Our laboratory supplies business sells consumables for hand-held air displacement pipettors. We need a plain disposable pipette tip, 200 µL, that holds the sample, keeps the instrument dry and is thrown away after one use.

1. Volume: 50 million a year.
2. Charge: 1 to 200 µL, with 200 µL drawn in about a second. A full charge stays at least 5 mm below the pipettor's nozzle.
3. Nozzle: a cone 4.75 mm across at its end, widening by 0.07 mm in diameter per mm of length. Users may present it 0.6 mm off centre. Pushing the tip on should take no more than 25 N, and ejecting it no more than 20 N.
4. Ejector: a sleeve round the nozzle. Its edge waits 7.5 to 9 mm above the nozzle's end, depending on the instrument, and travels 4 mm. It needs a flat landing from 6.5 to 7.2 mm in diameter.
5. Rack: 5.8 mm holes at 9 mm pitch, with 37 mm free below the deck's top. Tips are picked up straight from the rack. Some users push with 50 N, and the tip must not drop into the hole or be damaged.
6. Size: no longer than 55 mm, and able to enter a 3.5 mm opening to a depth of 15 mm.
7. Waste: no more than 0.35 g a tip.
8. Aim: free play at the point of no more than 0.2 mm to either side once mounted.
9. Delivery: a full charge of water hangs for 20 seconds without dripping, and 1 µL comes off cleanly against a wall.
10. Use: the liquid's level must be visible. The tip meets water, buffers, ethanol and bleach, and may be autoclaved in its rack at 121 °C for 20 minutes.
11. Maker: a clean-room plastics moulder. One press and one tool are available, and nobody can handle or assemble single tips.

The designer's answer:

## What the nozzle, rack and liquid demand

Depths below run from the tip's top face.

- **Mounting.** The nozzle pushes down while the rack pushes up. I take 15 N as normal and 50 N as the hard push.
- **Ejection.** The sleeve must reach the tip and free it within 4 mm.
- **Holding liquid.** The seal must be airtight, and the hole at the point must resist dripping.
- **Autoclaving.** The empty tip stands in its rack at 121 °C.

The nozzle tapers 2° a side. With a friction of 0.2 the friction angle is 11°, so a tip pressed on stays on without a catch.

## Standing in the rack

| Option | At the brief's limits | Result |
|---|---|---|
| Hang from the top rim | Length is limited to 37 mm. With 7 mm of nozzle and 5 mm of air, 25 mm remains; a straight cone from 0.5 to 4.78 mm holds 167 µL | Too small |
| Solid shoulder, 6.8 mm across | Adds about 73 mm³, or 0.07 g, over ribs; the tip reaches 0.39 g | Too heavy |
| Three ribs on a 6.8 mm circle | 0.33 g; the square ends stand on the deck | Chosen |

The ribs end 17 mm down. A 50 mm tip then hangs 33 mm into the rack, with 4 mm free under its point.

A plain body would be 5.3 mm across at the rib ends and could shift 0.25 mm in the 5.8 mm hole. With a nozzle 0.6 mm off centre the other way, that makes 0.85 mm, more than the mouth's 0.77 mm. A short band therefore takes the body to 5.6 mm there, for under 0.01 g, and leaves a shift of 0.1 mm. It ends 17.7 mm down, above a full charge. A centred rib overlaps the deck by 0.5 mm, and at least 0.4 mm remains after that shift. On a 6.3 mm circle, only 0.15 mm would remain.

A 50 N push puts 16.7 N on each rib. On the plain body, a rib 1.1 mm wide would keep about 0.28 mm² after the shift and see 60 MPa, above the material's compressive yield of about 45 MPa. With the band and a width of 1.8 mm, it sees 16.7 / (0.4 × 1.8) = 23 MPa. The extra width costs about 0.01 g.

The ribs are 1.8 mm wide at their ends and run out in the collar 3 mm down. This leaves the collar round at the seal. A thinner collar would mount more easily, but the ribs would have to continue past the seal and stiffen it at three places. I accept a wall of about 1 mm there.

## Gripping without a hard push

| Option | Working | Result |
|---|---|---|
| Full-length taper contact | 0.04 mm of press over 7 mm gives about 3 MPa on 110 mm², or 330 N; × 0.235 = 78 N to mount | Over 25 N; at 25 N only 0.013 mm of press remains to absorb ovality |
| Separate soft seal | A second piece in every tip | Needs assembly |
| One narrow moulded ring, with a clear guide below | About 15 N to mount | Chosen |

The ring is a round bead 0.4 mm wide, with its crest 1.2 mm down and 5.116 mm across. The nozzle seats 7 mm deep, where it measures 5.156 mm at the crest. That gives 0.04 mm of press and a hoop strain of 0.04 / 5.116 = 0.8%.

I estimate 65 N of total contact force, still to be tested. Mounting then takes 65 × (0.2 + 0.035) = 15 N, and ejection 65 × (0.2 − 0.035) = 11 N. With a friction of 0.3 they become 22 N and 17 N.

A ring alone would let the tip rock. From 3 to 10 mm down, the bore therefore follows the nozzle's taper with 0.03 mm of clearance on the diameter. Free play at the point is 0.015 × 48.8 / 5.8 = 0.13 mm to either side. A harder push closes this guide after another 0.03 / 0.07 = 0.4 mm, at about 26 N, and it then resists further travel.

## Catching the nozzle and meeting the sleeve

The mouth is 6.3 mm across, so it admits a 4.75 mm nozzle end up to 0.77 mm off centre. A bell and a 45° chamfer lead it to the ring.

The collar is 7.1 mm across, short of the sleeve's 7.2 mm landing. A small flare takes the rim to 7.4 mm, giving a flat face from 6.3 to 7.4 mm.

With the nozzle 7 mm in, the sleeve waits 0.5 to 2 mm above the rim. The grip releases after 0.04 / 0.07 = 0.6 mm, so ejection needs at most 2.6 mm of the sleeve's 4 mm.

## The liquid cone and its point

From 20 mm down, the cone has an even 0.3 mm wall. A 0.45 mm wall would add about 0.03 g and raise a full charge by about 2 mm. As drawn, 200 µL stands 18.3 mm below the rim and 11.3 mm below the nozzle.

The orifice is 0.5 mm across, with a 0.25 mm parallel land. Drawing 200 µL in a second gives 200 / 0.196 = 1,020 mm/s, or about 0.5 kPa of velocity pressure. A 0.25 mm hole would need about 8 kPa.

A water surface across 0.5 mm can carry 4 × 0.072 / 0.0005 = 576 Pa. The 31.7 mm column weighs 311 Pa.

A steeper bevel over the last 1.8 mm brings the outside from 1.5 to 1.0 mm. Without it, the cone would end at 1.28 mm with a 0.39 mm wall. The bevel leaves 0.25 mm, so a small drop has less face to cling to.

## One material, one shot

Polystyrene softens below 121 °C, and polyethylene is close to melting there. Polycarbonate is about 1.6 times as stiff as polypropylene, which would raise mounting at a friction of 0.3 to about 35 N. Medical polypropylene bears the heat and the listed liquids. Left natural, it is translucent.

| Piece | Count | Material | Process | What it asks of the shape |
|---|---|---|---|---|
| Tip | 1 | PP medical, natural | Injection moulding, 32 cavities | Walls of at least 0.25 mm; outside drawn along the axis; bore on one core pin |

At a 5-second cycle, 32 cavities make 23,040 tips an hour, so the year's volume takes about 2,170 hours.

The rim, band and ribs have 0.5° of draft, and no slide is needed. The parting lies at the rim's face. Two opposed gates on the rim's outer edge keep their scars away from the seal and sample.

The bore narrows toward the point except for the parallel land and a relief under the sealing ring. This undercut is 0.073 mm a side, or 2.9%. It keeps the tip on its core pin as the tool opens, yet is shallow enough to strip.

There are no bought parts.

## From tool to bag

Nothing is assembled. The tool fills, packs, cools and opens with the tips on their pins. A stripper plate pushes on the flat rims. Cameras check the tips for run-out, flash and hole size before they are counted and bagged.

## Check against the brief

| Need | Verdict |
|---|---|
| 50 million a year, one press and tool, no handling | Met at the planned cycle: about 2,170 hours |
| 200 µL, at least 5 mm below the nozzle | Met: 11.3 mm |
| 200 µL drawn in a second | To be tested |
| Nozzle 0.6 mm off centre | Met: 0.6 + 0.1 = 0.7 mm with the tip shifted the other way in its hole, and the mouth admits 0.77 mm |
| Mounting 25 N, ejection 20 N | To be tested at the normal seat, where estimates reach 22 N and 17 N; ejection missed after a 50 N push: 50 × 0.165 / 0.235 = 35 N |
| Ejector landing and travel | Met at nominal bore size and a normal push: 6.3 to 7.4 mm; at most 2.6 mm of travel |
| Rack depth and pitch | Met: 33 mm; 7.4 mm rims clear each other at 9 mm pitch |
| 50 N push in the rack | Met for a push shared by the three ribs: at most 23 MPa, below the yield of about 45 MPa; a tilted push is to be tested |
| Length 55 mm | Met: 50 mm |
| 3.5 mm opening, 15 mm deep | Met: 3.1 mm across at that depth |
| 0.35 g | Met: 0.33 g |
| Free play 0.2 mm | Not yet shown: 0.13 mm at nominal sizes with the nozzle fully seated, more after a gentler push; under 0.02 mm of extra clearance in the guide reaches the limit, so its tolerance against the ring has to be worked out |
| No drip for 20 seconds; 1 µL released | To be tested |
| Visible level | Met: natural resin, wall under 0.4 mm up to the full level |
| Liquids and autoclave | Material suits both; straightness after autoclaving to be tested |

Weak spots I accept, must watch or must change:

- **Rib ends.** They have 2.7 mm² on the deck, so 50 N gives 19 MPa on a centred tip. A tilted push loads one rib more than the others. On a shifted tip, a rib dents above 45 × 0.4 × 1.8 = 32 N; whether the tip then slips in is to be tested. The dent is itself damage, so one rib's share of a tilted 50 N push has to be worked out before release; if it exceeds 32 N, the ribs must be wider.
- **Ejection after a hard push.** The bore needs a ledge under the nozzle's end, to stop it no deeper than its 7 mm seat: at a friction of 0.3, only 0.1 mm more takes ejection from 17 N to the 20 N limit. A bore 0.04 mm oversize then has no grip left, so the ledge's depth has to be worked out together with the bore's tolerance, and ejection after a 50 N push tested.

- **Bore size.** An error of 0.05 mm moves the seat by 0.7 mm. An oversize bore would then touch the sleeve on instruments with only 0.5 mm of gap. The missing ledge must prevent this too, by holding the nozzle at 7 mm.
- **Thick collar.** It costs force and plastic. It is also fed through a thinner mouth, which limits packing, so the bore needs checking on first mouldings.
- **Other nozzles.** A steeper cone would seal on the ring but miss the guide at its end, and the tip would rock.
- **Ethanol.** Its surface carries only about 176 Pa at the orifice, less than the 245 Pa its full column weighs, so it may drip. Carrying that column takes a hole of about 0.35 mm; whether users need full charges of ethanol is a question for the buyer, still open, and must be settled before the tool is cut.

The model that follows doesn't have the ledge. It alters the steel of the only tool, so the tip can't be released for toolmaking until the ledge is worked out and drawn.

design.py (build123d, millimetres) builds the pieces and their assembly, and ends with product, the parts list, where each made piece names the folder of its shop programs. Its other words: bodies: what moves as one, the first standing still; order: each copy with the way it comes from, and how far; yearly: how many are made in a year; spec: the ratings, loads, sizes and flows of such a product.

FILE: design.py
"""Disposable pipette tip, 200 µL: one moulding of natural polypropylene."""
from math import acos, asin, atan, cos, degrees, radians, sin, tan

from build123d import *


# Outside; depths run from the rim's face toward the point
LENGTH = 50
RIM_D, RIM_H, FLARE_H = 7.4, 0.35, 1.1
COLLAR_D, WAIST_D = 7.1, 5.3  # under the rim, and of the plain cone at the ribs' ends
BAND_D, BAND_H = 5.6, 0.5  # thickens the cone at the ribs' ends, and this far below them
BEVEL_D, BEVEL_H, END_D = 1.5, 1.8, 1.0
DRAFT = 0.5  # on the rim, the band and the ribs

# Ribs; their ends carry the mounting force round the standard rack hole "tip hole 200" (5.8), in which the band centres the tip
RIBS, RIB_W, RIB_CIRCLE = 3, 1.8, 6.8
RIB_START, RIB_DEPTH = 3, 17

# Bore
MOUTH_D, BELL_D, BELL_H = 6.3, 6.1, 0.6  # bell mouth above the chamfer that centres the nozzle
SOCKET_D, SOCKET_TAPER, SOCKET_DEPTH = 5.2, 0.07, 10  # standard socket "tip 200", its diameter taken at the rim's face
SEAL_DEPTH = 1.2  # the sealing ring's crest lies on the socket's cone, and alone grips the nozzle
SEAL_W, SEAL_H = 0.4, 0.08  # the relief under the ring also keeps the moulding on its core pin
GUIDE_DEPTH, GUIDE_PLAY = 3, 0.03  # from here down the socket just clears the seated nozzle: it steadies it and stops a hard push
CONE_DEPTH, CONE_WALL = 20, 0.3  # the liquid cone has an even wall from here down
ORIFICE_D, LAND = 0.5, 0.25
NOZZLE_SEAT, NOZZLE_PRESS = 7, 0.04  # the tip is for the standard nozzle "tip cone 200" only, here seated

BEVEL_DEPTH = LENGTH - BEVEL_H
RIB_LENGTH = RIB_DEPTH - RIB_START
RUN_OUT_R = RIB_CIRCLE / 2 + RIB_LENGTH * tan(radians(DRAFT))  # where the ribs' backs meet the collar
CONE_R = (WAIST_D - (WAIST_D - BEVEL_D) * (CONE_DEPTH - RIB_DEPTH) / (BEVEL_DEPTH - RIB_DEPTH)) / 2  # outside, at CONE_DEPTH


def socket_r(depth):
    return (SOCKET_D - SOCKET_TAPER * depth) / 2


def make_outside():
    """Rim, cone, band, bevelled point and ribs; the rim's face lies on z = 0 and the point is down."""
    with BuildPart() as outside:
        # Ribs: drafted blades, their backs trimmed round so that they run out in the collar
        with BuildSketch(Plane.XY.offset(-RIB_DEPTH)):
            with PolarLocations(RIB_CIRCLE / 2, RIBS):
                Rectangle(WAIST_D / 2, RIB_W)
        extrude(amount=RIB_LENGTH, taper=-DRAFT)
        with BuildSketch(Plane.XZ):
            Polygon((0, -RIB_START), (0, -RIB_DEPTH), (RIB_CIRCLE / 2, -RIB_DEPTH), (RUN_OUT_R, -RIB_START), align=None)
        revolve(axis=Axis.Z, mode=Mode.INTERSECT)
        # Body, from the point up to the rim
        with BuildSketch(Plane.XZ):
            Polygon((0, 0), (0, -LENGTH), (END_D / 2, -LENGTH), (BEVEL_D / 2, -BEVEL_DEPTH), (WAIST_D / 2, -RIB_DEPTH),
                    (RUN_OUT_R, -RIB_START), (COLLAR_D / 2, -FLARE_H),
                    (RIM_D / 2 - RIM_H * tan(radians(DRAFT)), -RIM_H), (RIM_D / 2, 0), align=None)
            # Band, its upper end and back buried in the body
            Polygon((BAND_D / 2 - BAND_H, -RIB_START), (BAND_D / 2 - BAND_H, -RIB_DEPTH - 2 * BAND_H),
                    (BAND_D / 2 - BAND_H * tan(radians(DRAFT)), -RIB_DEPTH - BAND_H),
                    (BAND_D / 2 + RIB_LENGTH * tan(radians(DRAFT)), -RIB_START), align=None)
        revolve(axis=Axis.Z)
    return outside.part


def make_bore():
    """Bell mouth, sealing ring, relief, guide, liquid cone and orifice."""
    seal_top, seal_foot = SEAL_DEPTH - SEAL_W / 2, SEAL_DEPTH + SEAL_W / 2
    ease = (NOZZLE_PRESS + GUIDE_PLAY) / 2
    with BuildPart() as bore:
        with BuildSketch(Plane.XZ):
            with BuildLine():
                mouth = Polyline((0, -LENGTH), (0, 0), (MOUTH_D / 2, 0), (BELL_D / 2, -BELL_H), (socket_r(seal_top) + SEAL_H, -seal_top))
                seal = ThreePointArc(mouth @ 1, (socket_r(SEAL_DEPTH), -SEAL_DEPTH), (socket_r(seal_foot) + SEAL_H, -seal_foot))
                Polyline(seal @ 1, (socket_r(GUIDE_DEPTH) + ease, -GUIDE_DEPTH), (socket_r(SOCKET_DEPTH) + ease, -SOCKET_DEPTH),
                         (CONE_R - CONE_WALL, -CONE_DEPTH), (BEVEL_D / 2 - CONE_WALL, -BEVEL_DEPTH),
                         (ORIFICE_D / 2, LAND - LENGTH), (ORIFICE_D / 2, -LENGTH), mouth @ 0)
            make_face()
        revolve(axis=Axis.Z)
    return bore.part


def make_tip():
    with BuildPart() as tip:
        add(make_outside())
        add(make_bore(), mode=Mode.SUBTRACT)
    return tip.part


LEAN = degrees(atan((RIM_D - BAND_D) / 2 / (RIB_DEPTH + BAND_H - RIM_H)))  # the tip lies on its rim, band and one rib
AXIS_Z = RIM_D / 2 * cos(radians(LEAN)) + RIM_H * sin(radians(LEAN))
RIB_DROP = (AXIS_Z - RIB_DEPTH * sin(radians(LEAN))) / cos(radians(LEAN))
ROLL = degrees(acos(2 * RIB_DROP / RIB_CIRCLE) + asin(RIB_W / RIB_CIRCLE))
LYING = Pos(0, 0, AXIS_Z) * Rot(0, LEAN - 90, 0) * Rot(0, 0, 180 - ROLL)


def on_axis(depth):
    return list((LYING * Pos(0, 0, -depth)).position)


if __name__ == "__main__":
    assembly = Compound(children=[
        LYING * make_tip(),  # Tip-1
    ])

WEDGE = round(NOZZLE_PRESS / SOCKET_TAPER, 2)  # the nozzle's travel from first touch to its seat
HANG = LENGTH - RIB_DEPTH  # how far the tip reaches into its rack
WEIGHT_N, MOUNT_N, EJECT_N = 0.003, 15, 11  # mounting and ejection at the nominal press on a stiff nozzle, with a friction of 0.2
BY_COLLAR = {"grip": "Tip-1", "at": on_axis(NOZZLE_SEAT), "source": "worked"}
BY_RIM = {**BY_COLLAR, "at": on_axis(RIM_H)}

product = {
    "name": "Pipette tip, 200 µL",
    "yearly": 50_000_000,
    "pieces": {"Tip": {"folder": "tip", "material": "PP medical", "finish": "clear"}},  # natural polypropylene is milky translucent
    "bodies": {"tip": ["Tip-1"]},
    "order": [{"put": ["Tip-1"]}],
    "spec": {
        "size": [LENGTH, RIM_D, RIM_D],
        "grams": 0.33,
        "mates": [["Tip-1", "tip 200"]],
        "wetted": ["Tip-1"],
        "meets": ["water", "ethanol", "bleach", "autoclave"],
        "range_c": [-10, 121],
        # 200 µL rises only to just under the ribs' ends; from there to the mouth the passage carries air
        "flows": [{"of": "water", "bar": 0.01, "in": on_axis(LENGTH - LAND / 2), "out": on_axis(SEAL_DEPTH), "bore": 0.4}],
        "acts": [
            {"act": "lift", "mate": "bench", "from": 0, "to": LENGTH, **BY_COLLAR, "by": ["weight"],
             "curve": [[0, WEIGHT_N], [LENGTH, WEIGHT_N]]},
            {"act": "put in rack", "mate": "tip hole 200", "from": 0, "to": HANG, **BY_RIM, "by": ["weight"],
             "curve": [[0, -WEIGHT_N], [HANG, -WEIGHT_N]]},
            {"act": "tip on", "mate": "tip cone 200", "from": 0, "to": NOZZLE_SEAT, **BY_COLLAR, "by": ["taper friction"],
             "curve": [[0, 0], [NOZZLE_SEAT - WEDGE, 0], [NOZZLE_SEAT, MOUNT_N]]},
            {"act": "take out of rack", "mate": "tip hole 200", "from": 0, "to": HANG, **BY_RIM, "by": ["weight"],
             "curve": [[0, WEIGHT_N], [HANG, WEIGHT_N]]},
            {"act": "tip eject", "mate": "tip cone 200", "from": 0, "to": NOZZLE_SEAT, **BY_RIM, "by": ["taper friction"],
             "curve": [[0, EJECT_N], [WEDGE, 0], [NOZZLE_SEAT, 0]]},
        ],
    },
}
